**Background**
Survey crews map snow layers, buried pipes and voids by dragging radar sledges over ground that may not bear a person. They need a folding, battery-powered survey drone that carries a ground-penetrating radar 1 to 2 m above snow, ice or soil. About 600 a year will be sold to survey firms. The maker is a small drone assembler that buys parts from local job shops. Assembly is by hand with simple jigs, and the tooling budget covers only simple dedicated tools.

**Goals**
- Take-off mass with radar and batteries: at most 10 kg.
- Hover for 20 minutes with a fifth of the charge left.
- Full thrust at least 1.8 times the weight.
- Tell apart layers 200 mm apart in light snow.
- Record a radar trace at least every 150 mm when flying at 5 m/s.
- Fold without tools to a frame no wider than 500 mm, propeller blades aside.
- Change batteries without tools, in gloves.
- Take the radar off as one closed unit with ordinary hand tools.

**Constraints**
- Survive a level landing at three times its weight.
- On level ground, keep the radar at least 15 mm clear of the surface.
- Work in falling snow and splashing water.
- Carry the crews' logging computer, a 78 x 108 x 25 mm module, and their radar altimeter, with a body of 104 x 68 x 15 mm. Both run on 12 V, and the altimeter needs a free view of the ground.
- Factory cost: at most 5,000 euros, with tooling spread over three years' output.

The designer's answer:

**What 10 kg in the air asks for**

I size the lift at the mass limit. 10 kg weighs 98 N, and 1.8 times that is 177 N. Six rotors would need only 29 N each, but they bring half as many arms, hinges, motors and controllers again, and the cost aim rules that out. Four rotors need 44 N each, so I take 45 N motors.

Hover time sets the propeller. At 533 mm diameter, four discs cover 0.89 m². The ideal hover power at 10 kg is 98.1^1.5 / √(2 × 1.225 × 0.89), about 660 W. With an estimated 51% overall efficiency that is 1,290 W. Two 274 Wh packs give 438 Wh down to a fifth left, or 20.4 minutes. Propellers of 400 mm would need a third more power and give about 15 minutes.

The motors stand at x = 300, y = ±360 in front and x = −300, y = ±305 behind. The closest discs, front to rear on one side, have centres 602 mm apart, which leaves 69 mm between them. The motors hang below the arms. Propellers on top would take the place of the antennas, which now sit on the motor pods with open sky above. The price is blades about 170 mm above the snow at rest.

**The radar and where it hangs**

Layers 200 mm apart in light snow, where waves travel at about 0.26 m/ns, return echoes 1.5 ns apart. A 400 MHz radar has a 2.5 ns cycle and would blur them. At about 1 GHz the pulse can be about 1 ns long, and a half-wave antenna is 150 mm long, so the antenna boards are 158 x 80 mm. Fifty traces a second put one every 100 mm at 5 m/s.

The antennas lie on a plastic window under a metal box that sends the wave downward. Six 12 mm layers of absorber hang over each, and a metal partition separates sender from receiver. The box is 1 mm aluminium 5052, laser-cut and bent. A drawn box would need press tools that 600 a year don't pay for.

I could hang the box from the belly. Its landing load would then pass through the moulded chassis and the legs. Instead, two 16 mm aluminium cross tubes carry it on the skids, so that load goes straight to the ground, and the tubes also tie the skids together. One moulded clamp shape serves all four corners.

The altimeter can't look through the box, whose flanges end at x = 149. A 3 mm sheet bracket holds it ahead of the nose, with its body starting near x = 197. The logging computer sits in a moulded case on the right leg.

The legs are carbon tubes, 22 mm outside and 20 inside, splayed 28 degrees. A landing at three times 10 kg puts 147 N on each skid. The socket's mouth is 113 mm inboard of the skid, so the leg sees 16.6 N m. Divided by its 331 mm³ section modulus, that is 50 MPa.

**Arms that pass each other**

Open, the frame is more than 780 mm wide over the motors, so the arms must fold. If all four swung level, the front and rear arm on each side would cross at the same height. I lean the rear pivots 20 degrees. Over their 108 degree swing the rear motors rise 94 mm (288 × sin 108° × sin 20°) and lie beside the body, and the front arms pass underneath.

The pivot alone would leave play under thrust, so a hand-turned sleeve bridges the joint. It screws along the arm and wedges on a 1:4 cone. Freeing the joint takes 22.5 mm of travel. With a single-start 3 mm thread that is 7.5 turns; three starts with a 9 mm lead make it 2.5. Locked, 12 mm of thread is engaged. An O-ring drags on the arm tube to resist loosening.

Root, tongue and sleeve are turned from 6061-T6 and hard-anodised; the first two are also milled. Where the 25 mm carbon tube meets the tongue, 52 mm from the pivot, 45 N gives 12.3 N m. The tongue's hollow plug alone would see 23 MPa, far below the alloy's yield of roughly 275 MPa.

The pods are die-cast: 2,400 a year carry one die, where milling would cost machine time on every piece. Each pod clamps the tube, seats the motor and cools the speed controller screwed to its 4 mm floor. The die needs draft, so the tube's seat is cored and then reamed.

**Body and batteries**

The chassis is two mouldings in glass-filled nylon that part at the height of the arms and clamp the four hinge roots between them. A milled chassis would do the same work at a higher cost each time. The walls are 3 mm, with 1 degree of draft. Above it, a PC-ABS shell forms a narrow spine with a battery on each side and a nose for the flight controller. A separate cover carries most of the sensors, the button, beacon and payload socket.

Each battery slides forward between rails until its case meets two stops. A bar on the spine's rear end turns a quarter turn and covers each pack by 9.5 mm. Its rib stands 11 mm proud for a gloved hand, and a sprung ball holds it at both ends of its turn.

Against snow, the cover, the radar lid and the logger lid sit on 1 mm foam squeezed to 0.7 mm. The camera funnels and the belly drain.

The blades are moulded in glass-filled nylon, in two hands, and pivot on aluminium hubs so that they swing round for folding. Motors, controllers, cells, sensors, carbon tubes and fasteners are bought.

**Putting it together**

The belly sensors and power board go into the tray. Each arm is built and wired on the bench, laid in the tray and plugged in, and then the deck closes over the roots. Leg sockets, shell, controller and cover follow, then the altimeter on its bracket. The radar is completed with its carriers. One leg goes in, the radar slides onto its skid, the second leg follows and four straps close. The logger, cables, propellers, batteries and latch come last.

**Check against the brief**

- Mass: met, 9.0 kg of the 10 kg allowed, including an estimated 0.2 kg of cables.
- Hover: to be tested. At 9.0 kg I estimate 1,100 W, so 438 Wh lasts nearly 24 minutes.
- Thrust: 180 N over 88 N is 2.0 if each motor gives its 45 N; to be tested. The arms still need a full set of load tests.
- Layers 200 mm apart and trace spacing (100 mm worked out): to be tested. The radio figures are calculated, not measured.
- Folded width: met, 433 mm over the skid straps against 500 mm. The swung-in blades stand out further, so a tight locker means taking the propellers off, two screws each.
- Battery change without tools: met. Use in gloves is to be tested.
- Radar off as a unit: not yet met. The box stays closed and hand tools are enough, but the left leg must be drawn first, and the radar's cables end behind the logging computer, so the logger comes off its leg and goes with the radar. Those cables need plugs outside the logger's case.
- Landing: to be tested. Only the leg tube is worked out above.
- Ground clearance: met, 20 mm under the window and 18 mm under its screw heads, where 15 mm is asked.
- Snow and splashes: to be tested; no protection rating is claimed.
- Computer and altimeter: met for the altimeter, which has only its own 4 mm cable below it. The computer's fit isn't shown: its case is 25.5 mm deep inside, but four screw posts and three cable entries stand within the module's 78 x 108 mm. The crews must tell me whether it has openings there; if not, the case has to grow. The payload socket is rated for 12 V at 3 A, where the two need 6.5 W.
- Cost: not costed. Four rotors, moulded body parts, one casting die, bent sheet and the shared skid clamp serve it. I still have to price parts, assembly and every mould and die, spread over 1,800 drones, and to show that the tooling budget for simple tools covers them.

Two more faults stay open. The sleeve has no end stop and needs one: turned too far it leaves its thread, though it stays captive on the arm. And the belly's own downward sensors, at x = −106, look onto the radar while it is fitted, so height over the ground depends on the nose altimeter. They must move to where they see past the radar.

**A loose sleeve can fold an arm in flight**

Because the rear pivots lean, full thrust pushes a rear arm towards folding with 4.4 N m (45 N × 0.288 m × sin 20°) against the 1.5 N m that the hinge's washers hold, so a sleeve that unscrews in the air can bring 9 kg down on the crew. Friction alone keeps the sleeves tight, so safe locking is missed: the model that follows has no catch on them. I still have to work out one that holds a sleeve at whatever angle its cone wedges, lets it travel its 22.5 mm once opened, and leaves room for the front arms to pass under the rear ones. I won't release the drone for flight until each of the four sleeves has such a catch, which opens only by hand and has held in a vibration test.

design.py (build123d, millimetres) builds the pieces and their assembly, and ends with product, the parts list, where each made piece names the folder of its shop programs. Its other words: bodies: what moves as one, the first standing still; joins: how the copies of a body hold; joints: a tree, each at 0 in the pose drawn; stops: copies that meet at the end of a range; followers: pushed along until they touch; springs: their two ends; cables: drawn only; order: each copy with the way it comes from, and how far; show: about six seconds of the product at work; yearly: how many are made in a year; spec: the ratings, loads, sizes and flows of such a product. Part 1 of 3:

FILE: design.py
"""Folding survey quadcopter with a ground-penetrating radar between its skids. The nose points to +x."""
from functools import cache
from math import cos, radians, sin, sqrt, tan

from build123d import *


DRAFT, PIN_DRAFT = 1, 0.6
GLUE = 0.3  # play of a bonded seat, on the diameter
PILOT = {2.2: 1.8, 2.9: 2.4, 3.5: 2.9}  # holes for thread-forming screws
TAPPING_CLEAR, M3_CLEAR, M4_CLEAR = {2.2: 2.5, 2.9: 3.5, 3.5: 4}, 3.4, 4.5
BOARD_HOLE, SHEET_HOLE, CLINCH_HOLE, GROMMET_D = 3.2, 4, 4.2, 8
GASKET_T, GASKET_GAP, TAPE_W = 1, 0.7, 2  # closed-cell foam, squeezed 30%

# Arms: front right, front left, rear left, rear right
ARM_Z, MOTOR_X = 259, 300
FRONT_Y, FRONT_ANGLE, FRONT_REACH = 360, 59, 326  # reach: hinge pin to motor axis
REAR_Y, REAR_ANGLE, REAR_REACH = 305, 126, 288
REAR_ROLL = 20  # the rear pins lean, so that these arms fold up beside the body and the front ones pass under them
MOTORS = [(MOTOR_X, -FRONT_Y), (MOTOR_X, FRONT_Y), (-MOTOR_X, REAR_Y), (-MOTOR_X, -REAR_Y)]
HEADINGS = [-FRONT_ANGLE, FRONT_ANGLE, REAR_ANGLE, -REAR_ANGLE]
REACHES = [FRONT_REACH, FRONT_REACH, REAR_REACH, REAR_REACH]
ROLLS = [180, 0, 180 - REAR_ROLL, REAR_ROLL]
PROP_ANGLES = [121, 55, 70, 54]
ARM_D, ARM_BORE = 25, 22

# Folding joint, measured along the arm from its pin
PIN_D, FOLD, BUSH_D, BUSH_L, FRICTION_D, FRICTION_T = 5, 108, 10, 4, 15, 1.2
BARREL_D, BARREL_BACK, BARREL_FRONT, NOSE_D, NOSE_TAPER, ROOT_END = 36, -23, 11, 34, 0.25, 23  # the nose is a 1:4 cone
SPIGOT_D, SPIGOT_END, COLLAR_D, COLLAR_FROM, COLLAR_TO = 22, -57, 26, -30, -26.5
KEY_AF, KEY_TO, ROOT_BORE = 18, -48, 15
FORK, FORK_WALL, FORK_BACK, FORK_R = 20, 8, -14.9, 4.5
TONGUE_W, TONGUE_H, TONGUE_R = 2 * FORK_WALL - 0.1, FORK - 2 * FRICTION_T, 1
# Tr 30 x 9 (P3), three starts, centred on its crests with 0.1 of play; 0.25 of backlash
THREAD_D, THREAD_LEAD, THREAD_PITCH, THREAD_ANGLE, THREAD_FROM, THREAD_TO = 30, 9, 3, 30, 29, 52
MALE_ROOT, MALE_FLAT, FEMALE_ROOT, FEMALE_FLAT, FEMALE_BORE = 26.6, 1.2, 30.1, 1.1, 27
PLUG_D, PLUG_END, PLUG_BORE, PLUG_BORE_TO, TONGUE_BORE, TONGUE_BORE_TO = 21.7, 85, 18, 34, 10, 16
CHANNEL_W, CHANNEL_R, CHANNEL, HARNESS_D = 8, 10, [(-10, 7.6), (4, 7.6), (17, 0), (21, 0)], 6.5
SLEEVE_D, SLEEVE_FROM, SLEEVE_STEP, SLEEVE_TO, SLEEVE_NOSE_D, SLEEVE_MOUTH = 39.5, BARREL_FRONT + 0.5, 56, 62, 32, 25.5
SLEEVE_THREAD, SLEEVE_RELIEF_D, SLEEVE_RELIEF_TO, SLEEVE_TURNS = (26, 41), 33, 52.5, 2.5
CORD, GROOVE_D, GROOVE = 1.5, 27.5, (57, 59)  # O-ring 25 x 1.5, squeezed 17% on the tube

# Motor pod, from the motor axis at the height of the arm
POD_D, POD_X, POD_BOTTOM, POD_TOP, POD_WALL, POD_FLOOR = 48, 6, -25, 27, 1.5, 4
CAST_DRAFT, CORE_DRAFT = 0.9, 1.4
CLAMP_D, CLAMP_END, BORE_END, TUBE_END, SLIT, POD_PIN_X, POD_PIN_D = 30, -46, -10, -17, 2.6, -27, 3
EAR_W, EAR_TOP, EAR_SCREWS = 9.6, 25, [(-40, 20.5), (-28, 20.5)]
LAMP_W, LAMP_H, LAMP_Z = 12, 26, -3
CAP_SCREW_Z, LUG_R, LUG_L, LUG_T = 22, 21.7, 10, 5
OUTLET_X, OUTLET_L, OUTLET_W, SUNK_D = 23.3, 11, 4, 6.72
MOTOR_D, MOTOR_H, MOTOR_BOSS_H, MOTOR_PCD, SHAFT_D = 68, 32, 35, 25, 8
DOME_D, DOME_H, DOME_X, DOME_TAPER, CAP_WALL, SEAT_T = 57, 42, 4, 6, 2, 2.5
FIN = [(0, 0, 23.6, 23.6), (12, 5.8, 17.5, 15.5), (65, 10.5, 12, 9.5)]  # height, offset, half length, half width
AERIAL_D, AERIAL_L, ESC_D, ESC_H, ESC_X, ESC_SCREW_Y = 5, 45, 34, 8.5, 3.5, 13

# Propeller
PIVOT_R, PIVOT_D, PIVOT_L, HUB_T, HUB_END_R, HUB_R, HUB_SCREW_Y = 22, 8, 7, 6, 9, 14, 9
BLADE_ROOT_D, BLADE_ROOT_T, KEEPER_T, WASHER_T, BLADE_FOLD = 24, 6.4, 3, 1, (119, 121)
WAVE_D, WAVE_GAP = 12, PIVOT_L - BLADE_ROOT_T
# span from the pivot; leading edge y, z; trailing edge y, z; thickness; height of the blunt edges
BLADE = [(5, 9, 0, -9, 0, 5, 4), (18, 11, 0.3, -14, -1.5, 5, 2), (34, 14, 2.5, -30, -12, 4.4, 1), (55, 16, 3.5, -33, -15, 4, 1),
         (85, 16, 3, -29, -12, 3.5, 1), (120, 15, 2, -24, -9.5, 3, 1), (155, 13, 0.5, -19, -7.5, 2.6, 1), (190, 11, -1, -15, -6, 2.2, 1),
         (218, 8, -2, -13, -5.5, 1.9, 1), (232, 3, -1, -13, -3.5, 1.6, 1), (244, -9, 2, -16, 1, 1.3, 1)]

# Chassis: two halves that part at the height of the arms
CHASSIS_H, CHASSIS_WALL, CHASSIS_FRONT, BODY_REAR, BODY_Y = 19, 3, 128, -121, 56
STUB_W, STUB_END, KEY_RIB, KEY_RIB_T = 42, -23.2, -51, 3.2
STUB_SCREW, BOSS_D, CLAMP_GAP, CLAMP_FROM, LIP_H = (-36, 16), 8, 0.4, 65, 2.5
DECK_Z, BELLY_Z = ARM_Z + CHASSIS_H, ARM_Z - CHASSIS_H
SOCKET_SCREWS = [(x, s * y) for s in (-1, 1) for x in (-9, 9) for y in (32, 46)]
NOSE_SCREWS = [(x, y) for x in (72, 94) for y in (-14, 14)]
SHELL_SCREWS = [(-80, 0), (0, 0), (62, -30), (62, 30)]
DUCT_AT, DUCT_D, DUCT_COLLAR_D, DUCT_COLLAR_H = (62, 0), 22, 25, 6
BELLY_EYE_X, BELLY_CAMERA_Y, BELLY_CLIP, BRACKET_CLIP = -106, 13, (50, -32), (145, -17)
POWER_L, POWER_W, POWER_X, POWER_Z, PCB_T = 172, 52, 2, -5, 1.6
POWER_HOLES = [(x, y) for x in (-81, 0, 81) for y in (-21, 21)]
BATTERY_PADS, PAD_PITCH, DRIVE_PLUGS = [(65, -7), (65, 7)], 7.2, [(24, -16), (24, 16), (-24, 16), (-24, -16)]
LOW_PLUGS, PLUG_UP = {"controller": (-81, -10), "payload": (-81, 10), "button": (81, -11), "signals": (81, 0), "enable": (81, 11)}, 7
RAILS, RAIL_H, RAIL_FROM, RAIL_TO, LEAD_IN = [(12.3, 10.6), (52.3, 54.8)], 3, -108, 42, 1.2  # guiding face and back of each rail

# Body shell, from the deck
WALL, BAY_H, FLANGE_T = 2.2, 95, 3
SEAM_Z = DECK_Z + BAY_H + FLANGE_T + GASKET_GAP
BODY_PLAN = [(BODY_REAR, 50), (-115, BODY_Y), (104, BODY_Y), (137, 35)]
TUB_TOP = [(-110, 12), (46, 12), (46, 55.7), (103.9, 55.7), (136.7, 34.8)]
TUB_BOTTOM = [(-108.3, 10.3), (47.7, 10.3), (47.7, 54), (99, 54), (129, 34.9)]
COVER_SCREWS = [(-25, -45), (-25, 45), (96, -41), (96, 41)]
POST_H, TOWER_D, COVER_SEAT = 17, 14, 20
LATCH_Z, LATCH_L, LATCH_W, LATCH_DISC_D, LATCH_BEVEL, LATCH_BOSS_D, LATCH_TURN = 50, 44, 16, 24, 1.2, 12.5, 90
DETENT_R, DETENT_DEPTH, DETENT_LIFT, BALL_D, LOBE_W, PEG_D, SPRING_D, SPRING_WIRE = 8.5, 10, 1, 4, 9, 4, 3.8, 0.5
CONTACT_L, CONTACT_W, CONTACT_H, CONTACT_Y, CONTACT_X = 14, 15, 28, 23.5, 45.7
CONTROLLER_X, CONTROLLER_L, CONTROLLER_W, CONTROLLER_H = 98, 44, 56, 24
PILOT_CAMERA_Z = 60

# Top cover, from the seam
COVER_H, SHOULDER_Z = 31, 24
SIDE_FACET, REAR_FACET = ((0, 55.5, SHOULDER_Z), (0, 7, 18.5)), ((-120.5, 0, SHOULDER_Z), (-7, 0, 36))
FACETS = [SIDE_FACET, REAR_FACET, ((136.5, 0, 23), (8, 0, 26)), ((-96, 55.5, SHOULDER_Z), (-7, 7, 7)), ((104, 55.5, SHOULDER_Z), (5, 8, 25))]
EYE_Z, CAMERA_D, RANGER_D, CAMERA_XS, RANGER_XS, END_CAMERA_Y = 12, 11, 10, (-54, 68), (0, 13), 22
BUTTON_X, BUTTON_D, BEACON_X, BEACON_D = -55, 16, -12, 20
PANEL_X, PANEL_L, PANEL_W, SEAM_W = -19, 124, 66, 1.2
GRILLE_X, GRILLE_L, GRILLE_W, GRILLE_PITCH = 74, 54, 60, 8
PANE_X, PANE_L, PANE_W, PANE_T, PANE_UP = -56, 44, 11, 1, 9.5
PORT_AT, PORT_L, PORT_W, PORT_H, PORT_SCREW_X = (9, -39.5), 46, 24, 7, 17
PORT_PLUG_X, PORT_PLUG_TOP, PORT_BOSS_Z = 6, 23, 21
FUNNEL, FUNNEL_DEPTH, FUNNEL_EYE, FUNNEL_EYE_D, DRAIN_W = [(107, 3), (129, 3), (107, 31)], 13, (114, 10), 6, 2.5
CLIP_X, CLIP_Z, CLIP_T, CLIP_PITCH, CABLE_D, CABLE_PINCH = 40, 9, 7, 10, 5, 0.7

# Battery
PACK_L, PACK_H, PACK_T, PACK_STEP, PACK_WALL, PACK_LID_T = 165, 94.6, 41.5, 38, 2, 1.5
PACK_X, PACK_Y, PACK_R = BODY_REAR + PACK_L / 2, 14, 6
PLUG_H, PLUG_T, PLUG_L, PLUG_PLAY, PLUG_LEAD_IN = 20, 9, 10, 0.6, 1.5
PACK_FRONT, PAD_Y, PAD_T, STOP_T, STOP_H = BODY_REAR + PACK_L, 42.5, 4, 2.6, PACK_R + 5
STOP_X = PACK_FRONT + 0.2 + STOP_T / 2

SKID_Y, SKID_Z, SKID_D, SKID_L, SPLAY = 200, 12, 16, 330, 28
LEG_D, LEG_FROM, LEG_TO, MOUTH = 22, 12, 274, 240  # along the leg from the skid
TEE_L, TEE_H, TEE_WALL = 60, 46, 3
FOOT_D, FOOT_L, FOOT_DEPTH = 24, 12.5, 9.2
SOCKET_X, SOCKET_R, SOCKET_LIP, SOCKET_LIP_Y, SOCKET_PAD_Y, SOCKET_TOP, SOCKET_FILLET = (-15, 22), 15, 7, 26, 58.5, 286, 5.5
SOCKET_SLIT, SOCKET_SLIT_L, PINCH_X, PINCH_AT = 3, 30, 16.5, (7, 20)

# Payload mounts
CROSS_X, CROSS_Z, CROSS_D, CROSS_WALL, CROSS_L, PLATE_T = 143, 33, 16, 1, 415, 8
MOUNT_XS, MOUNT_W, MOUNT_FOOT, MOUNT_TOP, MOUNT_WALL, MOUNT_SLOPE = (-12.5, 27), 19, 4, 32.5, 2.6, (12, 44)  # slope: its lowest height, its angle
MOUNT_SCREW_X, MOUNT_SCREW_Y, MOUNT_LUG_T, STRAP_GAP = 20, 12.5, 5, 1
BRACKET = [(-37, -11), (13, -11), (13, 11), (-17, 48), (-37, 48)]  # from the cross tube
CASE_SCREW_X, CASE_SCREW_ZS, SET_SCREW_L = 113, (22, 42, 70), 10

# Radar, from the lower edge of its case
CASE_Z, CASE_L, CASE_W, CASE_H, SHEET, BEND_R = 22, 248, 168, 104, 1, 1
END_GAP, TOP_FLANGE, WINDOW_FLANGE, TAB_L, TAB_ZS, RELIEF = 0.3, 25, 16, 20, (12, 92), 2
WINDOW_L, WINDOW_R, WINDOW_T = CASE_L + 2 * WINDOW_FLANGE, 2, 2
WINDOW_SCREWS = [(x, y) for x in (-132.5, 132.5) for y in (-66, 0, 66)]
LID_W, LID_H, LID_CREST, LID_END, LID_EAVE, LID_FLANGE = 144, 33, 64, 103, 17, 120
LID_SCREWS = [(x, y) for x in (-113, 113) for y in (-60, 60)]
GLANDS, GLAND_D, GLAND_HOLE = [(13, 10), (29, -8)], 8, 8.5  # down the rear slope, across it
RADAR_L, RADAR_W, STANDOFF_H = 100, 70, 8
RADAR_HOLES = [(x, y) for x in (-45, 45) for y in (-30, 30)]
RADAR_PLUG, RADAR_COAX = (-43, 0), [(-43, -20), (43, -20)]
FEEDS = [(-60, 0), (60, 0)]
ANTENNA_L, ANTENNA_W, ANTENNA_FEED = 158, 80, (9, 0)
FOAM_L, FOAM_W, FOAM_R, FOAM_T, FOAM_HOLE, FOAM_LAYERS = 88, 150, 3, 12, 12, 6
PARTITION_W, PARTITION_FLANGE, PARTITION_SCREWS = 162, 15, [(8.5, -55), (8.5, 55)]
LID_GASKET, LID_OPENING = (2 * LID_FLANGE, LID_W + 4, 3), (2 * LID_END - 6, LID_W - 8, 3)  # length, width, corner

# Logger, from the leg's axis
LOGGER_AT, LOGGER_W, LOGGER_H, LOGGER_BACK, LOGGER_RIM, LOGGER_LID_T, LOGGER_R = 178, 84, 114, 15, 42, 2, 4
LOGGER_SCREWS = [(-33, 44), (33, 44), (33, -44), (-25, -28)]
STRAP_YS, STRAP_SCREW_X, STRAP_T, SADDLE_Z = (-32, 32), 18, 5, 1
LOGGER_PORTS = [(-32, -48), (-20, -48), (21, 47)]  # radar supply, radar data, aircraft
NET_X, NET_W, JACK_Y, JACK_D, NOTCH_Z, TERMINAL_Z = -27, 15, -24, 6, 30, 24

# Altimeter and its bracket, from the belly
NOSE_W, NOSE_T, NOSE_FROM, NOSE_WEB, NOSE_DROP, NOSE_KNEE, NOSE_RISE, NOSE_L = 68, 3, 66, 107, 37, 166, 11, 30
ALTIMETER_L, ALTIMETER_T, ALTIMETER_EAR, EAR_Y, EAR_AT, EAR_H = 104, 15, 9, 27, 23, 8


def mirrored(half):
    """A whole outline, anticlockwise, from its +y half."""
    return [(x, -y) for x, y in half] + half[::-1]


def rounded(points, radius):
    """Sketches a polygon with round corners."""
    Polygon(*points, align=None)
    fillet(vertices(), radius)


def bosses(spots, root, tip, d, mode=Mode.ADD):
    """Drafted posts along z, d across at the tip."""
    radii = d / 2 + abs(tip - root) * tan(radians(PIN_DRAFT)), d / 2
    with Locations(*[(x, y, (root + tip) / 2) for x, y in spots]):
        Cone(*(radii if tip > root else radii[::-1]), abs(tip - root), mode=mode)


def cored(spots, mouth, bottom, d):
    """Drafted holes along z, d across at half their depth."""
    bosses(spots, mouth, bottom, d - abs(bottom - mouth) * tan(radians(PIN_DRAFT)), Mode.SUBTRACT)


def rods(spots, start, end, d, plane=Plane.XY, mode=Mode.ADD):
    """Cylinders square to a plane, between two heights above it."""
    with Locations(*[plane.location * Pos(x, y, (start + end) / 2) for x, y in spots]):
        Cylinder(d / 2, abs(end - start), mode=mode)


def holes(spots, start, end, d, plane=Plane.XY):
    rods(spots, start, end, d, plane, Mode.SUBTRACT)


def block(xs, ys, zs, mode=Mode.ADD):
    """A box between two values of x, y and z."""
    with Locations(tuple(sum(pair) / 2 for pair in (xs, ys, zs))):
        Box(*(abs(b - a) for a, b in (xs, ys, zs)), mode=mode)


def about(size, centre=0):
    return centre - size / 2, centre + size / 2


def turned(profile):
    """A solid of revolution about x from (x, diameter) corners."""
    with BuildPart() as part:
        with BuildSketch():
            Polygon(*[(x, d / 2) for x, d in profile], align=None)
        revolve(axis=Axis.X)
    return part.part


def folded(centre_line, thickness, radius, width, plane=Plane.XZ):
    """A strip of sheet, bent at each corner of its centre line."""
    with BuildPart() as part:
        with BuildSketch(plane):
            with BuildLine():
                FilletPolyline(*centre_line, radius=radius + thickness / 2)
            trace(line_width=thickness)
        extrude(amount=width / 2, both=True)
    return part.part


O = [(0, 0)]
PODS = [Pos(*at, ARM_Z) * Rot(Z=heading) for at, heading in zip(MOTORS, HEADINGS)]
PINS = [pod * Pos(-reach, 0) for pod, reach in zip(PODS, REACHES)]
STUBS = [Pos(Z=-ARM_Z) * pin for pin in PINS]
STUB_SCREWS = [tuple((stub * Pos(STUB_SCREW[0], s * STUB_SCREW[1])).position)[:2] for stub in STUBS for s in (-1, 1)]
POWER_SCREWS = [(POWER_X + x, y) for x, y in POWER_HOLES]
MOTOR_SCREWS = [tuple(p.position)[:2] for p in PolarLocations(MOTOR_PCD / 2, 4, 45)]


# ---------------------------------------------------------------- Chassis and body

@cache
def chassis_plan(inset=0):
    with BuildSketch() as plan:
        with Locations(((BODY_REAR + CHASSIS_FRONT) / 2, 0)):
            RectangleRounded(CHASSIS_FRONT - BODY_REAR, 2 * BODY_Y, STUB_W / 2)
        with Locations(*[stub * Pos(STUB_END, 0) for stub in STUBS]):
            Rectangle(STUB_W, STUB_W, align=(Align.MAX, Align.CENTER))
        fillet([v for v in vertices() if any(abs(v.distance_to(s.position) - Vector(STUB_END, STUB_W / 2).length) < 0.01 for s in STUBS)], 5)
        if inset:
            offset(amount=-inset, kind=Kind.INTERSECTION)
    return plan.sketch


@cache
def chassis_form(inset=0):
    """The lower half of the chassis as a solid, or the room in it."""
    with BuildPart() as part:
        extrude(chassis_plan(inset), CHASSIS_H - inset, dir=(0, 0, -1), taper=DRAFT)
        fillet(edges().group_by(Axis.Z)[0], 1 if inset else 3)
    return part.part


@cache
def chassis_half(upper=False):
    # Saddles and bosses clamp the hinge roots, and a rib keys the two flats of each
    floor = CHASSIS_WALL - CHASSIS_H
    with BuildPart() as part:
        add(chassis_form())
        add(chassis_form(CHASSIS_WALL), mode=Mode.SUBTRACT)
        if upper:  # rebate for the tray's lip
            extrude(chassis_plan(CHASSIS_WALL / 2), LIP_H + 0.3, dir=(0, 0, -1), mode=Mode.SUBTRACT)
        with BuildSketch():
            with Locations(*[stub * Pos(KEY_RIB, 0) for stub in STUBS]):
                Rectangle(KEY_RIB_T, STUB_W - 12)
        extrude(amount=floor - 1, taper=-PIN_DRAFT)
        bosses(STUB_SCREWS + SOCKET_SCREWS, floor, 0, BOSS_D)
        for stub, roll in zip(STUBS, ROLLS):
            across = Plane(stub * Plane.YZ.location)
            holes(O, COLLAR_FROM, BARREL_BACK, SPIGOT_D, across)
            with BuildSketch(across.offset(KEY_RIB)):
                Circle(SPIGOT_D / 2)
                Rectangle(2 * SPIGOT_D, KEY_AF, rotation=-roll if upper else roll, mode=Mode.INTERSECT)
            extrude(amount=KEY_RIB_T, both=True, mode=Mode.SUBTRACT)
        for side in (-1, 1):  # the ends stand apart, so that their screws squeeze the roots
            block((side * CLAMP_FROM, side * MOTOR_X), about(MOTOR_X), about(CLAMP_GAP), Mode.SUBTRACT)
    return part.part


BELLY_CAMERAS = [(BELLY_EYE_X, y) for y in about(2 * BELLY_CAMERA_Y)]


@cache
def make_chassis_tray():
    floor = CHASSIS_WALL - CHASSIS_H
    with BuildPart() as part:
        add(chassis_half())
        with BuildSketch(Plane.XY.offset(-1)):  # a lip behind the seam turns water back
            add(chassis_plan(CHASSIS_WALL / 2 + 0.2))
            add(chassis_plan(CHASSIS_WALL - 0.1), mode=Mode.SUBTRACT)
            with Locations(*STUB_SCREWS):
                Circle(BOSS_D / 2 + 0.3, mode=Mode.SUBTRACT)
            with Locations(*[stub * Pos(STUB_END, 0) for stub in STUBS]):
                Rectangle(10, SPIGOT_D + 0.4, mode=Mode.SUBTRACT)
        extrude(amount=LIP_H + 1)
        cored(STUB_SCREWS + SOCKET_SCREWS, 0, -CHASSIS_H, TAPPING_CLEAR[3.5])
        bosses(POWER_SCREWS, floor, POWER_Z, 6.5)
        cored(POWER_SCREWS, POWER_Z, floor - 1, PILOT[2.9])
        bosses(NOSE_SCREWS, floor, floor + 9, BOSS_D)
        cored(NOSE_SCREWS, floor + 9, -CHASSIS_H, PILOT[3.5])
        bosses([BELLY_CLIP], floor, floor + 6, 6.5)
        cored([BELLY_CLIP], floor + 6, -CHASSIS_H, PILOT[2.9])
        holes(BELLY_CAMERAS, -CHASSIS_H, floor, CAMERA_D)  # downward sensors
        holes([(BELLY_EYE_X, 0)], -CHASSIS_H, floor, RANGER_D)
        with BuildSketch(Plane.XY.offset(floor)):  # air outlet and drain
            with Locations((116, 0)), GridLocations(0, GRILLE_PITCH, 1, 5):
                SlotOverall(11, 3)
        extrude(amount=-CHASSIS_WALL, mode=Mode.SUBTRACT)
    return part.part

def rails(base, way):
    """Lips that guide each battery on both sides, and a stop that it meets before its plug bottoms"""
    for side in (-1, 1):
        with BuildSketch(Plane.XY.offset(base - 2 * way)) as lips:
            for face, back in RAILS:
                tip = face + (LEAD_IN if back > face else -LEAD_IN)
                corners = [(RAIL_FROM, back), (RAIL_TO, back), (RAIL_TO, face), (RAIL_FROM + 8, face), (RAIL_FROM, tip)]
                Polygon(*[(x, side * y) for x, y in corners], align=None)
        with BuildSketch(Plane.XY.offset(base)) as stop:
            with Locations((STOP_X, side * PAD_Y)):
                Rectangle(STOP_T, 14)
        extrude(lips.sketch, RAIL_H + 2, dir=(0, 0, way))
        extrude(stop.sketch, STOP_H, dir=(0, 0, way), taper=PIN_DRAFT)

@cache
def make_chassis_deck():
    roof = CHASSIS_H - CHASSIS_WALL
    with BuildPart() as part:
        add(chassis_half(upper=True).mirror(Plane.XY))
        cored(STUB_SCREWS + SOCKET_SCREWS, 0, roof - 1, PILOT[3.5])
        bosses(SHELL_SCREWS, roof, roof - 9, BOSS_D)
        cored(SHELL_SCREWS, roof - 9, CHASSIS_H, PILOT[3.5])
        bosses([DUCT_AT], CHASSIS_H, CHASSIS_H + DUCT_COLLAR_H, DUCT_COLLAR_D)  # keeps water on the deck out of the duct
        cored([DUCT_AT], roof, CHASSIS_H + DUCT_COLLAR_H, DUCT_D)
        rails(CHASSIS_H, 1)
    return part.part


@cache
def tub_form(inset=0):
    """Spine and nose as a solid, or the room in them."""
    with BuildPart() as part:
        for z, plan in ((inset, TUB_BOTTOM), (BAY_H + (FLANGE_T if inset else 0), TUB_TOP)):
            with BuildSketch(Plane.XY.offset(z)):
                rounded(mirrored(plan), 3.5)
                if inset:
                    offset(amount=-inset)
        loft(ruled=True)
    return part.part


@cache
def make_body_shell():
    top, towers = BAY_H + FLANGE_T, COVER_SCREWS[2:]
    post = top + GASKET_GAP + POST_H  # the cover seats on the posts, which set the gasket's squeeze
    with BuildPart() as part:
        add(tub_form())
        with BuildSketch(Plane.XY.offset(BAY_H)):
            rounded(mirrored(BODY_PLAN), 3.5)
        extrude(amount=FLANGE_T)
        rails(BAY_H, -1)
        rear = Plane.YZ.offset(TUB_BOTTOM[0][0]).shift_origin((TUB_BOTTOM[0][0], 0, LATCH_Z))
        with BuildSketch(rear):  # boss of the latch
            Circle(LATCH_BOSS_D / 2)
        extrude(amount=BODY_REAR - rear.origin.X, taper=DRAFT)
        with BuildSketch(rear):  # its lobes stop the latch's peg, and the upper one holds the detent
            SlotCenterToCenter(2 * DETENT_R, LOBE_W + 0.4, rotation=90)
        extrude(amount=BODY_REAR - rear.origin.X, taper=DRAFT)
        add(tub_form(WALL), mode=Mode.SUBTRACT)
        for side in (-1, 1):  # lips inside the cover's rim
            block((RAIL_FROM, RAIL_TO), (side * (BODY_Y - WALL - 0.3), side * (BODY_Y - WALL - 1.8)), (top, top + 2))
        bosses(towers, WALL, top, TOWER_D)
        bosses(towers, 0, top - WALL, TOWER_D - 2 * WALL, Mode.SUBTRACT)
        bosses(COVER_SCREWS, top, post, 6.5)
        cored(COVER_SCREWS, post, top + 1, PILOT[2.9])
        holes(SHELL_SCREWS, 0, WALL, TAPPING_CLEAR[3.5])
        holes([DUCT_AT], 0, WALL, DUCT_COLLAR_D + 0.6)
        holes([(0, LATCH_Z)], BODY_REAR, BODY_REAR + 10, 5, Plane.YZ)
        holes([(0, z) for z in about(2 * DETENT_R, LATCH_Z)], BODY_REAR, BODY_REAR + DETENT_DEPTH, BALL_D + 0.2, Plane.YZ)
        for side in (-1, 1):  # windows of the battery sockets
            block((CONTACT_X, CONTACT_X + 5), about(CONTACT_W, side * CONTACT_Y), about(CONTACT_H, PACK_H / 2), Mode.SUBTRACT)
        holes([(0, PILOT_CAMERA_Z)], 125, 140, CAMERA_D, Plane.YZ)  # pilot's camera
    return part.part


@cache
def cover_form(inset=0):
    """The faceted cover as a solid, or the room in it."""
    with BuildPart() as part:
        with BuildSketch():
            rounded(mirrored(BODY_PLAN), 3.5)
            if inset:
                offset(amount=-inset)
        extrude(amount=COVER_H - inset, taper=DRAFT)
        for (x, y, z), (u, v, w) in FACETS:
            for side in (-1, 1) if y else (1,):
                split(bisect_by=Plane((x, side * y, z), z_dir=(u, side * v, w)).offset(-inset), keep=Keep.BOTTOM)
        with BuildSketch(Plane.XY.offset(SHOULDER_Z - 2 - inset)):  # level seat of the payload port
            with Locations(PORT_AT):
                RectangleRounded(PORT_L + 2 - 2 * inset, PORT_W + 2 - 2 * inset, 4 - inset)
        extrude(amount=COVER_H - SHOULDER_Z + 2, taper=DRAFT)
        for side in (-1, 1):  # funnels of the upward cameras
            with BuildSketch(Plane.XY.offset(COVER_H - FUNNEL_DEPTH - inset)):
                rounded([(x, side * y) for x, y in FUNNEL][::side], 5)
                offset(amount=inset - 3)
            extrude(amount=FUNNEL_DEPTH + inset, taper=-13, mode=Mode.SUBTRACT)
            with BuildSketch(Plane.XY.offset(COVER_H - FUNNEL_DEPTH - inset)):  # each drains over the nose
                with Locations((FUNNEL_EYE[0], side * (FUNNEL_EYE[1] - 2))):
                    Rectangle(30, DRAIN_W + 2 * inset, align=(Align.MIN, Align.CENTER))
            extrude(amount=FUNNEL_DEPTH + inset, taper=-DRAFT, mode=Mode.SUBTRACT)
    return part.part


PANES = [Plane((PANE_X, s * SIDE_FACET[0][1], SHOULDER_Z), x_dir=(-s, 0, 0), z_dir=(0, s * SIDE_FACET[1][1], SIDE_FACET[1][2])).location
         * Pos(0, PANE_UP, -PANE_T) for s in (-1, 1)]
PORT_SCREWS = [(PORT_AT[0] + s * PORT_SCREW_X, PORT_AT[1]) for s in (-1, 1)]
SIDE_EYES = [(x, EYE_Z, CAMERA_D) for x in CAMERA_XS] + [(x, EYE_Z, RANGER_D) for x in RANGER_XS]
END_EYES = [(-END_CAMERA_Y, EYE_Z, CAMERA_D), (END_CAMERA_Y, EYE_Z, CAMERA_D), (0, EYE_Z, RANGER_D)]
FUNNEL_EYES = [(FUNNEL_EYE[0], y) for y in about(2 * FUNNEL_EYE[1])]


@cache
def cover_outside():
    """The cover's form with the recesses that show from above."""
    with BuildPart() as part:
        add(cover_form())
        with BuildSketch(*[Plane(p) for p in PANES]):
            RectangleRounded(PANE_L, PANE_W, 3)
        extrude(amount=PANE_T + 0.5, taper=-25, mode=Mode.SUBTRACT)
        with BuildSketch(Plane(REAR_FACET[0], x_dir=(0, 1, 0), z_dir=REAR_FACET[1]).offset(-0.5)):  # rear panel
            with Locations((0, -20)):
                RectangleRounded(56, 20, 5)
        extrude(amount=1, taper=-25, mode=Mode.SUBTRACT)
        with BuildSketch(Plane.XY.offset(COVER_H)):
            with Locations((GRILLE_X, 0)):
                RectangleRounded(GRILLE_L, GRILLE_W, 3)
        extrude(amount=-0.6, mode=Mode.SUBTRACT)
        with BuildSketch(Plane.XY.offset(COVER_H)):  # seam round the panel of the button and the beacon
            with Locations((PANEL_X, 0)):
                RectangleRounded(PANEL_L, PANEL_W, 5)
                RectangleRounded(PANEL_L - 2 * SEAM_W, PANEL_W - 2 * SEAM_W, 5 - SEAM_W, mode=Mode.SUBTRACT)
            with Locations(PORT_AT):
                Rectangle(PORT_L + 4, PORT_W + 4, mode=Mode.SUBTRACT)
        extrude(amount=-0.4, mode=Mode.SUBTRACT)
        bosses(COVER_SCREWS, COVER_H, COVER_SEAT, 6, Mode.SUBTRACT)
    return part.part


@cache
def cover_room():
    with BuildPart() as part:
        add(cover_form(WALL))
        bosses(COVER_SCREWS, COVER_H, POST_H, 10, Mode.SUBTRACT)
        bosses(PORT_SCREWS, COVER_H, PORT_BOSS_Z, 6.5, Mode.SUBTRACT)
        with BuildSketch(Plane.XY.offset(CLIP_Z - 4)):  # pad for the cable clip's insert
            with Locations((CLIP_X, WALL - BODY_Y)):
                Rectangle(8, 5)
        extrude(amount=COVER_H, taper=-DRAFT, mode=Mode.SUBTRACT)
    return part.part


@cache
def make_top_cover():
    roof = COVER_H - WALL
    with BuildPart() as part:
        add(cover_outside())
        add(cover_room(), mode=Mode.SUBTRACT)
        holes(COVER_SCREWS, 0, COVER_H, TAPPING_CLEAR[2.9])
        cored(PORT_SCREWS, COVER_H, PORT_BOSS_Z, PILOT[2.9])
        holes([(BUTTON_X, 0)], roof, COVER_H, BUTTON_D + 0.2)
        holes([(BEACON_X, 0)], roof, COVER_H, BEACON_D)
        block(about(16, PORT_AT[0]), about(10, PORT_AT[1]), (roof, COVER_H), Mode.SUBTRACT)
        with BuildSketch(Plane.XY.offset(roof)):
            with Locations((GRILLE_X, 0)), GridLocations(0, GRILLE_PITCH, 1, 7):
                SlotOverall(GRILLE_L - 6, 4.5)
        extrude(amount=WALL, mode=Mode.SUBTRACT)
        for x, z, d in SIDE_EYES:
            holes([(x, z)], -BODY_Y, BODY_Y, d, Plane.XZ)
        holes([(CLIP_X, CLIP_Z)], BODY_Y - 6, BODY_Y, 4, Plane.XZ)
        for y, z, d in END_EYES:
            for wall in (BODY_REAR, BODY_PLAN[-1][0]):
                holes([(y, z)], *about(8, wall), d, Plane.YZ)
        holes(FUNNEL_EYES, roof - FUNNEL_DEPTH, COVER_H - FUNNEL_DEPTH, FUNNEL_EYE_D)
        for pane in PANES:  # windows of the upward rangers
            block(about(9, PANE_X), about(7.5, pane.position.Y), (SHOULDER_Z - 4, COVER_H), Mode.SUBTRACT)
    return part.part


@cache
def make_sensor_pane():  # dark, but clear to infrared
    with BuildPart() as part:
        with BuildSketch():
            RectangleRounded(PANE_L - 2 * GLUE, PANE_W - 2 * GLUE, 3)
        extrude(amount=PANE_T)
    return part.part


@cache
def make_cable_clip():
    with BuildPart() as part:
        with BuildSketch():
            RectangleRounded(20, 15, 2)
        extrude(amount=CLIP_T)
        for x in about(CLIP_PITCH):
            holes([(x, CABLE_D / 2 - CABLE_PINCH)], -10, 10, CABLE_D, Plane.XZ)
            block(about(CABLE_D, x), about(20), (0, CABLE_D / 2 - CABLE_PINCH), Mode.SUBTRACT)
        holes(O, 0, CLIP_T, M3_CLEAR)
    return part.part


@cache
def make_battery_latch():
    """A bar that turns across both packs; its bevel presses them home."""
    hub_h, peg = PIVOT_L - WAVE_GAP, (LOBE_W + PEG_D) / 2 + 0.05
    with BuildPart() as part:
        with BuildSketch():
            SlotOverall(LATCH_L, LATCH_W)
            Circle(LATCH_DISC_D / 2)
        extrude(amount=3)
        chamfer(edges().group_by(Axis.Z)[0], LATCH_BEVEL)
        bosses([(peg, -peg)], LATCH_BEVEL, -3, PEG_D)  # meets the boss at both ends of the quarter turn
        with Locations((0, 0, DETENT_LIFT - BALL_D / 2 - 0.1)), PolarLocations(DETENT_R, 2, 180, 2 * LATCH_TURN):  # dimples
            Sphere(BALL_D / 2 + 0.1, mode=Mode.SUBTRACT)
        bosses(O, 3, hub_h, WAVE_D + 2.5)
        with BuildSketch(Plane.XY.offset(3)):
            SlotOverall(LATCH_L - 5, 3.2)
            Rectangle(WAVE_D + 1, 4, mode=Mode.SUBTRACT)
        extrude(amount=11, taper=2)
        cored(O, hub_h, 0, PIVOT_D + 0.3)
    return part.part


SPRING_L = round(DETENT_DEPTH + DETENT_LIFT - BALL_D / 2 - sqrt(BALL_D ** 2 - (SPRING_D - 2 * SPRING_WIRE) ** 2) / 2, 1)


def make_detent_spring():
    return tube(SPRING_D, SPRING_D - 2 * SPRING_WIRE, SPRING_L)


@cache
def pack_form(inset=0):
    with BuildPart() as part:
        for rebate, height in ((0, PACK_STEP), (RAIL_H + 0.3, PACK_T)):
            with BuildSketch():
                RectangleRounded(PACK_L - 2 * inset - rebate / 10, PACK_H - 2 * (inset + rebate), PACK_R - inset)
            extrude(amount=height - inset, taper=PIN_DRAFT)
    return part.part


@cache
def make_battery_case():
    with BuildPart() as part:
        add(pack_form())
        add(pack_form(PACK_WALL), mode=Mode.SUBTRACT)
        with BuildSketch(Plane.YZ.offset(PACK_L / 2)):  # notch for the plug
            Trapezoid(PLUG_H + 1, CONTACT_Y - PACK_Y + PLUG_T / 2 + 0.2, 88, align=(Align.CENTER, Align.MIN))
        extrude(amount=-4, mode=Mode.SUBTRACT)
    return part.part


@cache
def make_battery_lid():
    with BuildPart() as part:
        with BuildSketch():
            RectangleRounded(PACK_L, PACK_H, PACK_R)
        extrude(amount=-PACK_LID_T)
        with BuildSketch():  # the lip that is bonded into the case
            RectangleRounded(PACK_L - 2 * PACK_WALL - GLUE, PACK_H - 2 * PACK_WALL - GLUE, PACK_R - PACK_WALL)
            RectangleRounded(PACK_L - 2 * PACK_WALL - 2.8, PACK_H - 2 * PACK_WALL - 2.8, PACK_R - PACK_WALL - 1.2, mode=Mode.SUBTRACT)
        extrude(amount=3)
        with BuildSketch(Plane.XY.offset(-PACK_LID_T)):  # finger ribs, behind the spine
            with Locations((5.5 - PACK_L / 2, 0)), GridLocations(4, 60, 2, 2):
                SlotOverall(20, 1.5, rotation=90)
        extrude(amount=-1.2)
    return part.part


def bare_board(length, width, screw_holes=()):
    with BuildPart() as part:
        with BuildSketch():
            Rectangle(length, width)
        extrude(amount=PCB_T)
        if screw_holes:
            holes(screw_holes, 0, PCB_T, BOARD_HOLE)
    return part.part


@cache
def make_power_board():
    with BuildPart() as part:
        add(bare_board(POWER_L, POWER_W, POWER_HOLES))
        holes([(u, y) for x, y in BATTERY_PADS for u in about(PAD_PITCH, x)], 0, PCB_T, 2.85)
    return part.part


# ---------------------------------------------------------------- Arms

ROOT_BACK = [(SPIGOT_END, SPIGOT_D), (COLLAR_FROM, SPIGOT_D), (COLLAR_FROM, COLLAR_D), (COLLAR_TO, COLLAR_D), (COLLAR_TO, SPIGOT_D),
             (BARREL_BACK, SPIGOT_D), (BARREL_BACK, BARREL_D - 1), (BARREL_BACK + 0.5, BARREL_D)]


def nose_d(x):
    return NOSE_D - NOSE_TAPER * (x - BARREL_FRONT)


ROOT_FRONT = [(BARREL_FRONT, BARREL_D), (BARREL_FRONT, NOSE_D), (ROOT_END - 0.5, nose_d(ROOT_END - 0.5)), (ROOT_END, nose_d(ROOT_END) - 1)]


@cache
def make_hinge_root():
    """Fork that opens to +y. Its back wall stops the open arm, the end of its slot the folded one."""
    with BuildPart() as part:
        add(turned([(SPIGOT_END, 0), *ROOT_BACK, *ROOT_FRONT, (ROOT_END, 0)]))
        for side in (-1, 1):
            block((SPIGOT_END, KEY_TO), about(SPIGOT_D), (side * KEY_AF / 2, side * SPIGOT_D), Mode.SUBTRACT)
        with BuildSketch(Plane.XZ.offset(FORK_WALL)):
            with Locations((FORK_BACK, 0)):
                RectangleRounded(2 * ROOT_END - FORK_BACK, FORK, FORK_R, align=(Align.MIN, Align.CENTER))
        extrude(amount=-BARREL_D, mode=Mode.SUBTRACT)
        holes(O, SPIGOT_END, FORK_BACK + FORK_R, ROOT_BORE, Plane.YZ)
        holes(O, 0, BARREL_D, BUSH_D)  # the bush slides in this cheek, so the screw squeezes the washers and not the fork
        holes(O, -BARREL_D, 0, PIN_D)  # M5
    return part.part


def thread_grooves(root_d, flat, crest_d, first, last):
    """Cuts the three right-hand grooves about x: one turn at each pitch, from first to last."""
    root, crest = root_d / 2, crest_d / 2
    mouth = flat / 2 + abs(crest - root) * tan(radians(THREAD_ANGLE / 2))
    with BuildPart(mode=Mode.PRIVATE) as turn:
        with BuildLine():
            Helix(THREAD_LEAD, THREAD_LEAD, root)
        with BuildSketch(Plane.XZ):
            Polygon((root, -flat / 2), (crest, -mouth), (crest, mouth), (root, flat / 2), align=None)
        sweep(is_frenet=True)
    for k in range(int((last - first) / THREAD_PITCH) + 1):
        add(Pos(first + k * THREAD_PITCH, 0) * Rot(Y=90) * turn.part, mode=Mode.SUBTRACT)


TONGUE_PROFILE = [(THREAD_FROM, THREAD_D), (THREAD_TO - 2, THREAD_D), (THREAD_TO, THREAD_D - 4), (THREAD_TO, PLUG_D), (PLUG_END - 1, PLUG_D), (PLUG_END, PLUG_D - 2)]
MALE_START = THREAD_FROM - THREAD_LEAD - 1
FEMALE_START = MALE_START - 1.5 * THREAD_PITCH


@cache
def channel_path():
    with BuildLine() as line:
        FilletPolyline(*CHANNEL, radius=CHANNEL_R)
    return line.wire()


@cache
def make_hinge_tongue():
    """Swings in the root; carries the sleeve on its thread and the arm tube on its plug."""
    with BuildPart() as part:
        add(turned([(THREAD_FROM, 0), *TONGUE_PROFILE, (PLUG_END, 0)]))
        with BuildSketch():
            Circle(TONGUE_W / 2)
            Rectangle(THREAD_FROM, TONGUE_W, align=(Align.MIN, Align.CENTER))
        extrude(amount=TONGUE_H / 2, both=True)
        fillet(edges().filter_by(GeomType.LINE).filter_by_position(Axis.X, THREAD_FROM, THREAD_FROM), TONGUE_R)
        thread_grooves(MALE_ROOT, MALE_FLAT, THREAD_D + 0.4, MALE_START, THREAD_TO)
        with BuildSketch(Plane.YZ.offset(CHANNEL[0][0])):  # the harness lies in a round-bottomed channel on the inside of the fold
            with Locations((CHANNEL[0][1], 0)):
                Circle(CHANNEL_W / 2)
                Rectangle(CHANNEL_R - 1, CHANNEL_W, align=(Align.MIN, Align.CENTER))
        sweep(path=channel_path(), mode=Mode.SUBTRACT)
        holes([CHANNEL[-1]], -TONGUE_W, 0, CHANNEL_W, Plane.XZ)
        holes(O, TONGUE_BORE_TO, PLUG_END, TONGUE_BORE, Plane.YZ)
        holes(O, PLUG_BORE_TO, PLUG_END, PLUG_BORE, Plane.YZ)
        holes(O, *about(FORK), PIN_D + 0.1)
    return part.part


SLEEVE_OUTSIDE = [(SLEEVE_FROM, SLEEVE_D - 2), (SLEEVE_FROM + 1, SLEEVE_D), (SLEEVE_STEP - 1.5, SLEEVE_D), (SLEEVE_STEP, SLEEVE_D - 3),
                  (SLEEVE_STEP, SLEEVE_NOSE_D), (SLEEVE_TO - 1, SLEEVE_NOSE_D), (SLEEVE_TO, SLEEVE_NOSE_D - 2)]
SLEEVE_INSIDE = [(SLEEVE_FROM, nose_d(SLEEVE_FROM)), (ROOT_END + 1, nose_d(ROOT_END + 1)), (SLEEVE_THREAD[0], FEMALE_BORE),
                 (SLEEVE_THREAD[1], FEMALE_BORE), (SLEEVE_THREAD[1], SLEEVE_RELIEF_D), (SLEEVE_RELIEF_TO, SLEEVE_RELIEF_D),
                 (SLEEVE_RELIEF_TO, SLEEVE_MOUTH), (SLEEVE_TO, SLEEVE_MOUTH)]


@cache
def make_lock_sleeve():
    """Screws along the tongue and wedges on the root's cone; with the arm free to fold, it is still on its thread."""
    with BuildPart() as part:
        add(turned(SLEEVE_OUTSIDE + SLEEVE_INSIDE[::-1]))
        thread_grooves(FEMALE_ROOT, FEMALE_FLAT, FEMALE_BORE - 0.4, FEMALE_START, SLEEVE_THREAD[1] + 1)
        holes(O, *GROOVE, GROOVE_D, Plane.YZ)  # for the O-ring, whose drag resists loosening but is no safe lock
    return part.part


def pod_r(z):
    return POD_D / 2 - abs(z) * tan(radians(CAST_DRAFT))


FLOOR_Z = POD_BOTTOM + POD_FLOOR
ESC_SCREWS = [(ESC_X, y) for y in about(2 * ESC_SCREW_Y)]

@cache
def pod_room():
    with BuildPart() as part:
        with BuildSketch(Plane.XY.offset(POD_TOP)):
            with Locations((POD_X, 0)):
                Circle(pod_r(POD_TOP) - POD_WALL)
        extrude(amount=FLOOR_Z - POD_TOP, taper=CORE_DRAFT)
        fillet(edges().sort_by(Axis.Z)[0], 0.8)
    return part.part


@cache
def tube_core():
    """The cored hole that is reamed to the tube's seat."""
    mouth = ARM_D - 0.6
    return turned([(CLAMP_END, 0), (CLAMP_END, mouth), (BORE_END, mouth - 2 * (BORE_END - CLAMP_END) * tan(radians(CORE_DRAFT))), (BORE_END, 0)])

@cache
def pod_slit():
    with BuildPart() as part:
        with BuildSketch(Plane.XY.offset(ARM_BORE / 2)):
            with Locations((TUBE_END - 4, 0)):
                Rectangle(TUBE_END - CLAMP_END, SLIT, align=(Align.MAX, Align.CENTER))
        extrude(amount=EAR_TOP - ARM_BORE / 2, taper=-2 * CORE_DRAFT)
    return part.part


@cache
def make_motor_pod(drilled=True):
    """Die-cast: the motor's seat, and the heat sink of the speed controller that is screwed to its floor."""
    with BuildPart() as part:
        for end in (POD_TOP, POD_BOTTOM):
            with BuildSketch():
                with Locations((POD_X, 0)):
                    Circle(POD_D / 2)
            extrude(amount=end, taper=CAST_DRAFT)
        rods(O, CLAMP_END, 0, CLAMP_D, Plane.YZ)
        with BuildSketch(Plane.YZ):
            Trapezoid(EAR_W + 0.6, EAR_TOP, 90 - CAST_DRAFT, align=(Align.CENTER, Align.MIN))
            fillet(vertices().group_by(Axis.Y)[-1], 1)
        extrude(amount=CLAMP_END)
        with BuildSketch(Plane.XY.offset(7)):  # ribs beside the clamp screws
            with Locations(*[(x + 6, 0) for x, _ in EAR_SCREWS]):
                Rectangle(2.6, CLAMP_D - 5)
        extrude(amount=EAR_TOP - 8, taper=CORE_DRAFT)
        add(pod_room(), mode=Mode.SUBTRACT)
        add(tube_core(), mode=Mode.SUBTRACT)
        add(pod_slit(), mode=Mode.SUBTRACT)
        block((POD_X + 15, POD_D), about(LAMP_W), about(LAMP_H, LAMP_Z), Mode.SUBTRACT)
        holes(MOTOR_SCREWS, POD_BOTTOM, FLOOR_Z, M3_CLEAR)
        with Locations(*[(x, y, FLOOR_Z) for x, y in MOTOR_SCREWS]):  # the heads lie flush under the controller
            CounterSinkHole(M3_CLEAR / 2, SUNK_D / 2, POD_FLOOR, 90)
        with BuildSketch(Plane.XY.offset(FLOOR_Z)):  # passage for the phase leads, and drain
            with Locations((OUTLET_X, 0)):
                SlotOverall(OUTLET_L, OUTLET_W, rotation=90)
        extrude(amount=POD_FLOOR, dir=(0, 0, -1), taper=5, mode=Mode.SUBTRACT)
        if drilled:
            holes(O, CLAMP_END, BORE_END, ARM_D, Plane.YZ)
            holes([(POD_PIN_X, 0)], -CLAMP_D, 0, POD_PIN_D)  # a pin through the tube keeps the motor upright
            holes(ESC_SCREWS, POD_BOTTOM, FLOOR_Z, 2.5)  # M2.5
            holes(EAR_SCREWS, *about(POD_D), M3_CLEAR, Plane.XZ)
            holes([(POD_X, CAP_SCREW_Z)], *about(POD_D), TAPPING_CLEAR[2.2], Plane.XZ)
    return part.part


@cache
def cap_lugs(height, drilled):
    # Three lugs enter the pod, and two of them take its screws
    with BuildPart() as part:
        with BuildSketch(Plane.XY.offset(height)):
            Circle(LUG_R)
            Circle(LUG_R - LUG_T, mode=Mode.SUBTRACT)
            with BuildSketch(mode=Mode.INTERSECT):
                Rectangle(12, POD_D)
                Rectangle(POD_D, 12, align=(Align.MAX, Align.CENTER))
        extrude(amount=height + LUG_L, dir=(0, 0, -1), taper=PIN_DRAFT)
        if drilled:
            holes([(0, CAP_SCREW_Z - POD_TOP)], *about(POD_D), PILOT[2.2], Plane.XZ)
    return part.part


@cache
def make_antenna_seat(drilled=True):
    with BuildPart() as part:
        with BuildSketch():
            with Locations((DOME_X, 0)):
                Circle(DOME_D / 2 - CAP_WALL - GLUE / 2)
        extrude(amount=SEAT_T, taper=DOME_TAPER)
        add(cap_lugs(0, drilled))
        holes(O, 0, SEAT_T, 8)
    return part.part


@cache
def dome_form(inset=0):
    with BuildPart() as part:
        with BuildSketch():
            Circle(DOME_D / 2 - inset)
        extrude(amount=DOME_H - inset, taper=DOME_TAPER)
        fillet(edges().sort_by(Axis.Z)[-1], 3 - inset)
    return part.part


@cache
def make_round_cap():
    with BuildPart() as part:
        add(dome_form())
        add(dome_form(CAP_WALL), mode=Mode.SUBTRACT)
    return part.part


@cache
def fin_form(inset=0):
    with BuildPart() as part:
        for z, x, a, b in FIN:
            with BuildSketch(Plane.XY.offset(z and z - inset / 2 * (1 + (z == FIN[-1][0])))):
                with Locations((x, 0)):
                    Ellipse(a - inset, b - inset)
        loft(ruled=True)
    return part.part


@cache
def make_slim_cap(drilled=True):
    top, x = FIN[-1][:2]
    with BuildPart() as lugs:
        add(fin_form(CAP_WALL / 2))
        block(about(POD_D), about(POD_D), (-LUG_L, 0))
        add(cap_lugs(FIN[1][0], drilled), mode=Mode.INTERSECT)
    with BuildPart() as part:
        add(fin_form())
        add(fin_form(CAP_WALL), mode=Mode.SUBTRACT)
        add(lugs.part)
        bosses([(x, 0)], top - CAP_WALL, top - 10, AERIAL_D + 3)
        cored([(x, 0)], top - 10, top - CAP_WALL, AERIAL_D + GLUE)
    return part.part


PIVOTS = [(-PIVOT_R, 0), (PIVOT_R, 0)]
HUB_SCREWS = [(0, -HUB_SCREW_Y), (0, HUB_SCREW_Y)]


@cache
def make_propeller_hub():
    with BuildPart() as part:
        with BuildSketch():
            SlotCenterToCenter(2 * PIVOT_R, 2 * HUB_END_R)
            Circle(HUB_R)
            fillet(vertices().filter_by(lambda v: abs(abs(v.Y) - HUB_END_R) < 0.01 and abs(v.X) < HUB_R), 10)
        extrude(amount=HUB_T)
        holes(O, 0, HUB_T, SHAFT_D)
        holes(HUB_SCREWS, 0, HUB_T, M3_CLEAR)
        holes(PIVOTS, 0, HUB_T, 4)  # M4
    return part.part


@cache
def make_blade_keeper():
    """Screwed down on both spacers, it takes half of each blade's pull."""
    with BuildPart() as part:
        with BuildSketch():
            SlotCenterToCenter(2 * PIVOT_R, 2 * HUB_END_R)
        extrude(amount=KEEPER_T)
        holes(PIVOTS, 0, KEEPER_T, M4_CLEAR)
        holes(HUB_SCREWS, 0, KEEPER_T, 7)  # notches for the hub screws, so that a propeller comes off whole
    return part.part


@cache
def blade_form():
    with BuildPart() as part:
        for span, lead_y, lead_z, trail_y, trail_z, thick, land in BLADE:
            lead, trail = Vector(lead_y, lead_z), Vector(trail_y, trail_z)
            crest = lead + (trail - lead) * 0.4 + (0, (lead_y - trail_y - 18) * 0.04)  # camber
            with BuildSketch(Plane.YZ.offset(span)):
                with BuildLine():
                    upper = Spline(lead + (0, land / 2), crest + (0, thick / 2), trail + (0, land / 2))
                    lower = Spline(lead - (0, land / 2), crest - (0, thick / 2), trail - (0, land / 2))
                    Line(upper @ 0, lower @ 0)
                    Line(upper @ 1, lower @ 1)
                make_face()
        loft()
    return part.part


@cache
def make_blade_ccw():
    # Blunt 1 mm edges, so that the mould fills
    with BuildPart() as part:
        add(blade_form())
        rods(O, *about(BLADE_ROOT_T), BLADE_ROOT_D)
        holes(O, *about(BLADE_ROOT_T), PIVOT_D + 0.25)
    return part.part


@cache
def make_blade_cw():
    return make_blade_ccw().mirror(Plane.XZ)


# ---------------------------------------------------------------- Landing gear

LEGS = [Rot(Z=turn) * Pos(0, -SKID_Y, SKID_Z) * Rot(X=-SPLAY) for turn in (0, 180)]
MOUTH_AT = (LEGS[0] * Pos(Z=MOUTH)).position
ALONG_LEG = Plane(Rot(X=-SPLAY))
ACROSS_LEG = Plane(Rot(X=90 - SPLAY))


def socket_corners():
    """Side view of the leg socket, from the mouth of its bore."""
    up, inward = Vector(sin(radians(SPLAY)), cos(radians(SPLAY))), Vector(cos(radians(SPLAY)), -sin(radians(SPLAY)))
    lip_y, pad_y, belly, top = -SOCKET_LIP_Y - MOUTH_AT.Y, -SOCKET_PAD_Y - MOUTH_AT.Y, BELLY_Z - MOUTH_AT.Z, SOCKET_TOP - MOUTH_AT.Z
    inner, outer = inward * SOCKET_R, inward * -SOCKET_R
    knee = inner + up * ((belly - SOCKET_LIP - inner.Y) / up.Y)
    return [outer, inner, knee, (lip_y, belly - SOCKET_LIP), (lip_y, belly), (pad_y, belly), (pad_y, top), outer + up * 50]


@cache
def socket_profile():
    corners = socket_corners()
    with BuildSketch() as sketch:
        Polygon(*corners, align=None)
        for k, radius in ((2, SOCKET_FILLET), (5, SOCKET_FILLET), (6, 2), (7, 2)):
            fillet(vertices().sort_by_distance(corners[k])[0], radius)
    return sketch.sketch


LIP_HOLES = [(x, y - MOUTH_AT.Y) for x, y in SOCKET_SCREWS if y < 0]
PINCH_HOLES = [(PINCH_X, t) for t in PINCH_AT]


@cache
def make_leg_socket():
    with BuildPart() as part:
        with BuildSketch(Plane.YZ.offset(SOCKET_X[0])):
            add(socket_profile())
        extrude(amount=SOCKET_X[1] - SOCKET_X[0])
        holes(O, 0, LEG_TO - MOUTH + 1, LEG_D, ALONG_LEG)
        with BuildSketch(Plane(ALONG_LEG.location * Plane.YZ.offset(SOCKET_X[1]).location)):
            SlotOverall(2 * SOCKET_SLIT_L, SOCKET_SLIT, rotation=90)
        extrude(amount=-SOCKET_X[1], mode=Mode.SUBTRACT)
        holes(PINCH_HOLES, 0, SOCKET_R, M4_CLEAR, ACROSS_LEG)
        holes(PINCH_HOLES, -SOCKET_R, 0, 4, ACROSS_LEG)  # M4
        holes(LIP_HOLES, 0, BELLY_Z - MOUTH_AT.Z, TAPPING_CLEAR[3.5])
    return part.part


def bonded_seat(d, depth):
    """The drafted core, along x, that forms a tube's seat."""
    return turned([(0, 0), (0, d + GLUE / 2), (depth, d + GLUE / 2 + 2 * depth * tan(radians(PIN_DRAFT))), (depth, 0)])


@cache
def tee_cores():
    """Two for the skid, one for the leg."""
    skid = bonded_seat(SKID_D, TEE_L / 2)
    leg = turned([(3, 0), (3, 13), (LEG_FROM, LEG_D - 2), (LEG_FROM, 0)]) + Pos(LEG_FROM, 0) * bonded_seat(LEG_D, TEE_H - LEG_FROM)
    return Rot(Z=180) * skid, skid, Rot(Y=-90) * leg


@cache
def make_skid_tee():
    sleeve, socket = SKID_D + 2 * TEE_WALL, LEG_D + 2 * TEE_WALL
    with BuildPart() as part:
        with BuildSketch(Plane.XZ):
            Polygon((0, 0), (sleeve / 2 - 1, 0), (socket / 2, LEG_FROM), (socket / 2, TEE_H), (0, TEE_H), align=None)
        revolve(axis=Axis.Z)
        rods(O, *about(TEE_L), sleeve, Plane.YZ)
        with BuildSketch(Plane.XZ):  # gussets
            Trapezoid(TEE_L, 24, 52, align=(Align.CENTER, Align.MIN))
        extrude(amount=1.4, both=True)
        add(tee_cores(), mode=Mode.SUBTRACT)
    return part.part


@cache
def make_foot():
    with BuildPart() as part:
        rods(O, 0, FOOT_L, FOOT_D)
        fillet(edges().sort_by(Axis.Z)[-1], 2)
        holes(O, 0, FOOT_DEPTH, SKID_D + GLUE)
    return part.part


# ---------------------------------------------------------------- Payload mounts

RISE = CROSS_Z - SKID_Z
MOUNT_SCREWS = [(MOUNT_SCREW_X, y) for y in about(2 * MOUNT_SCREW_Y)]
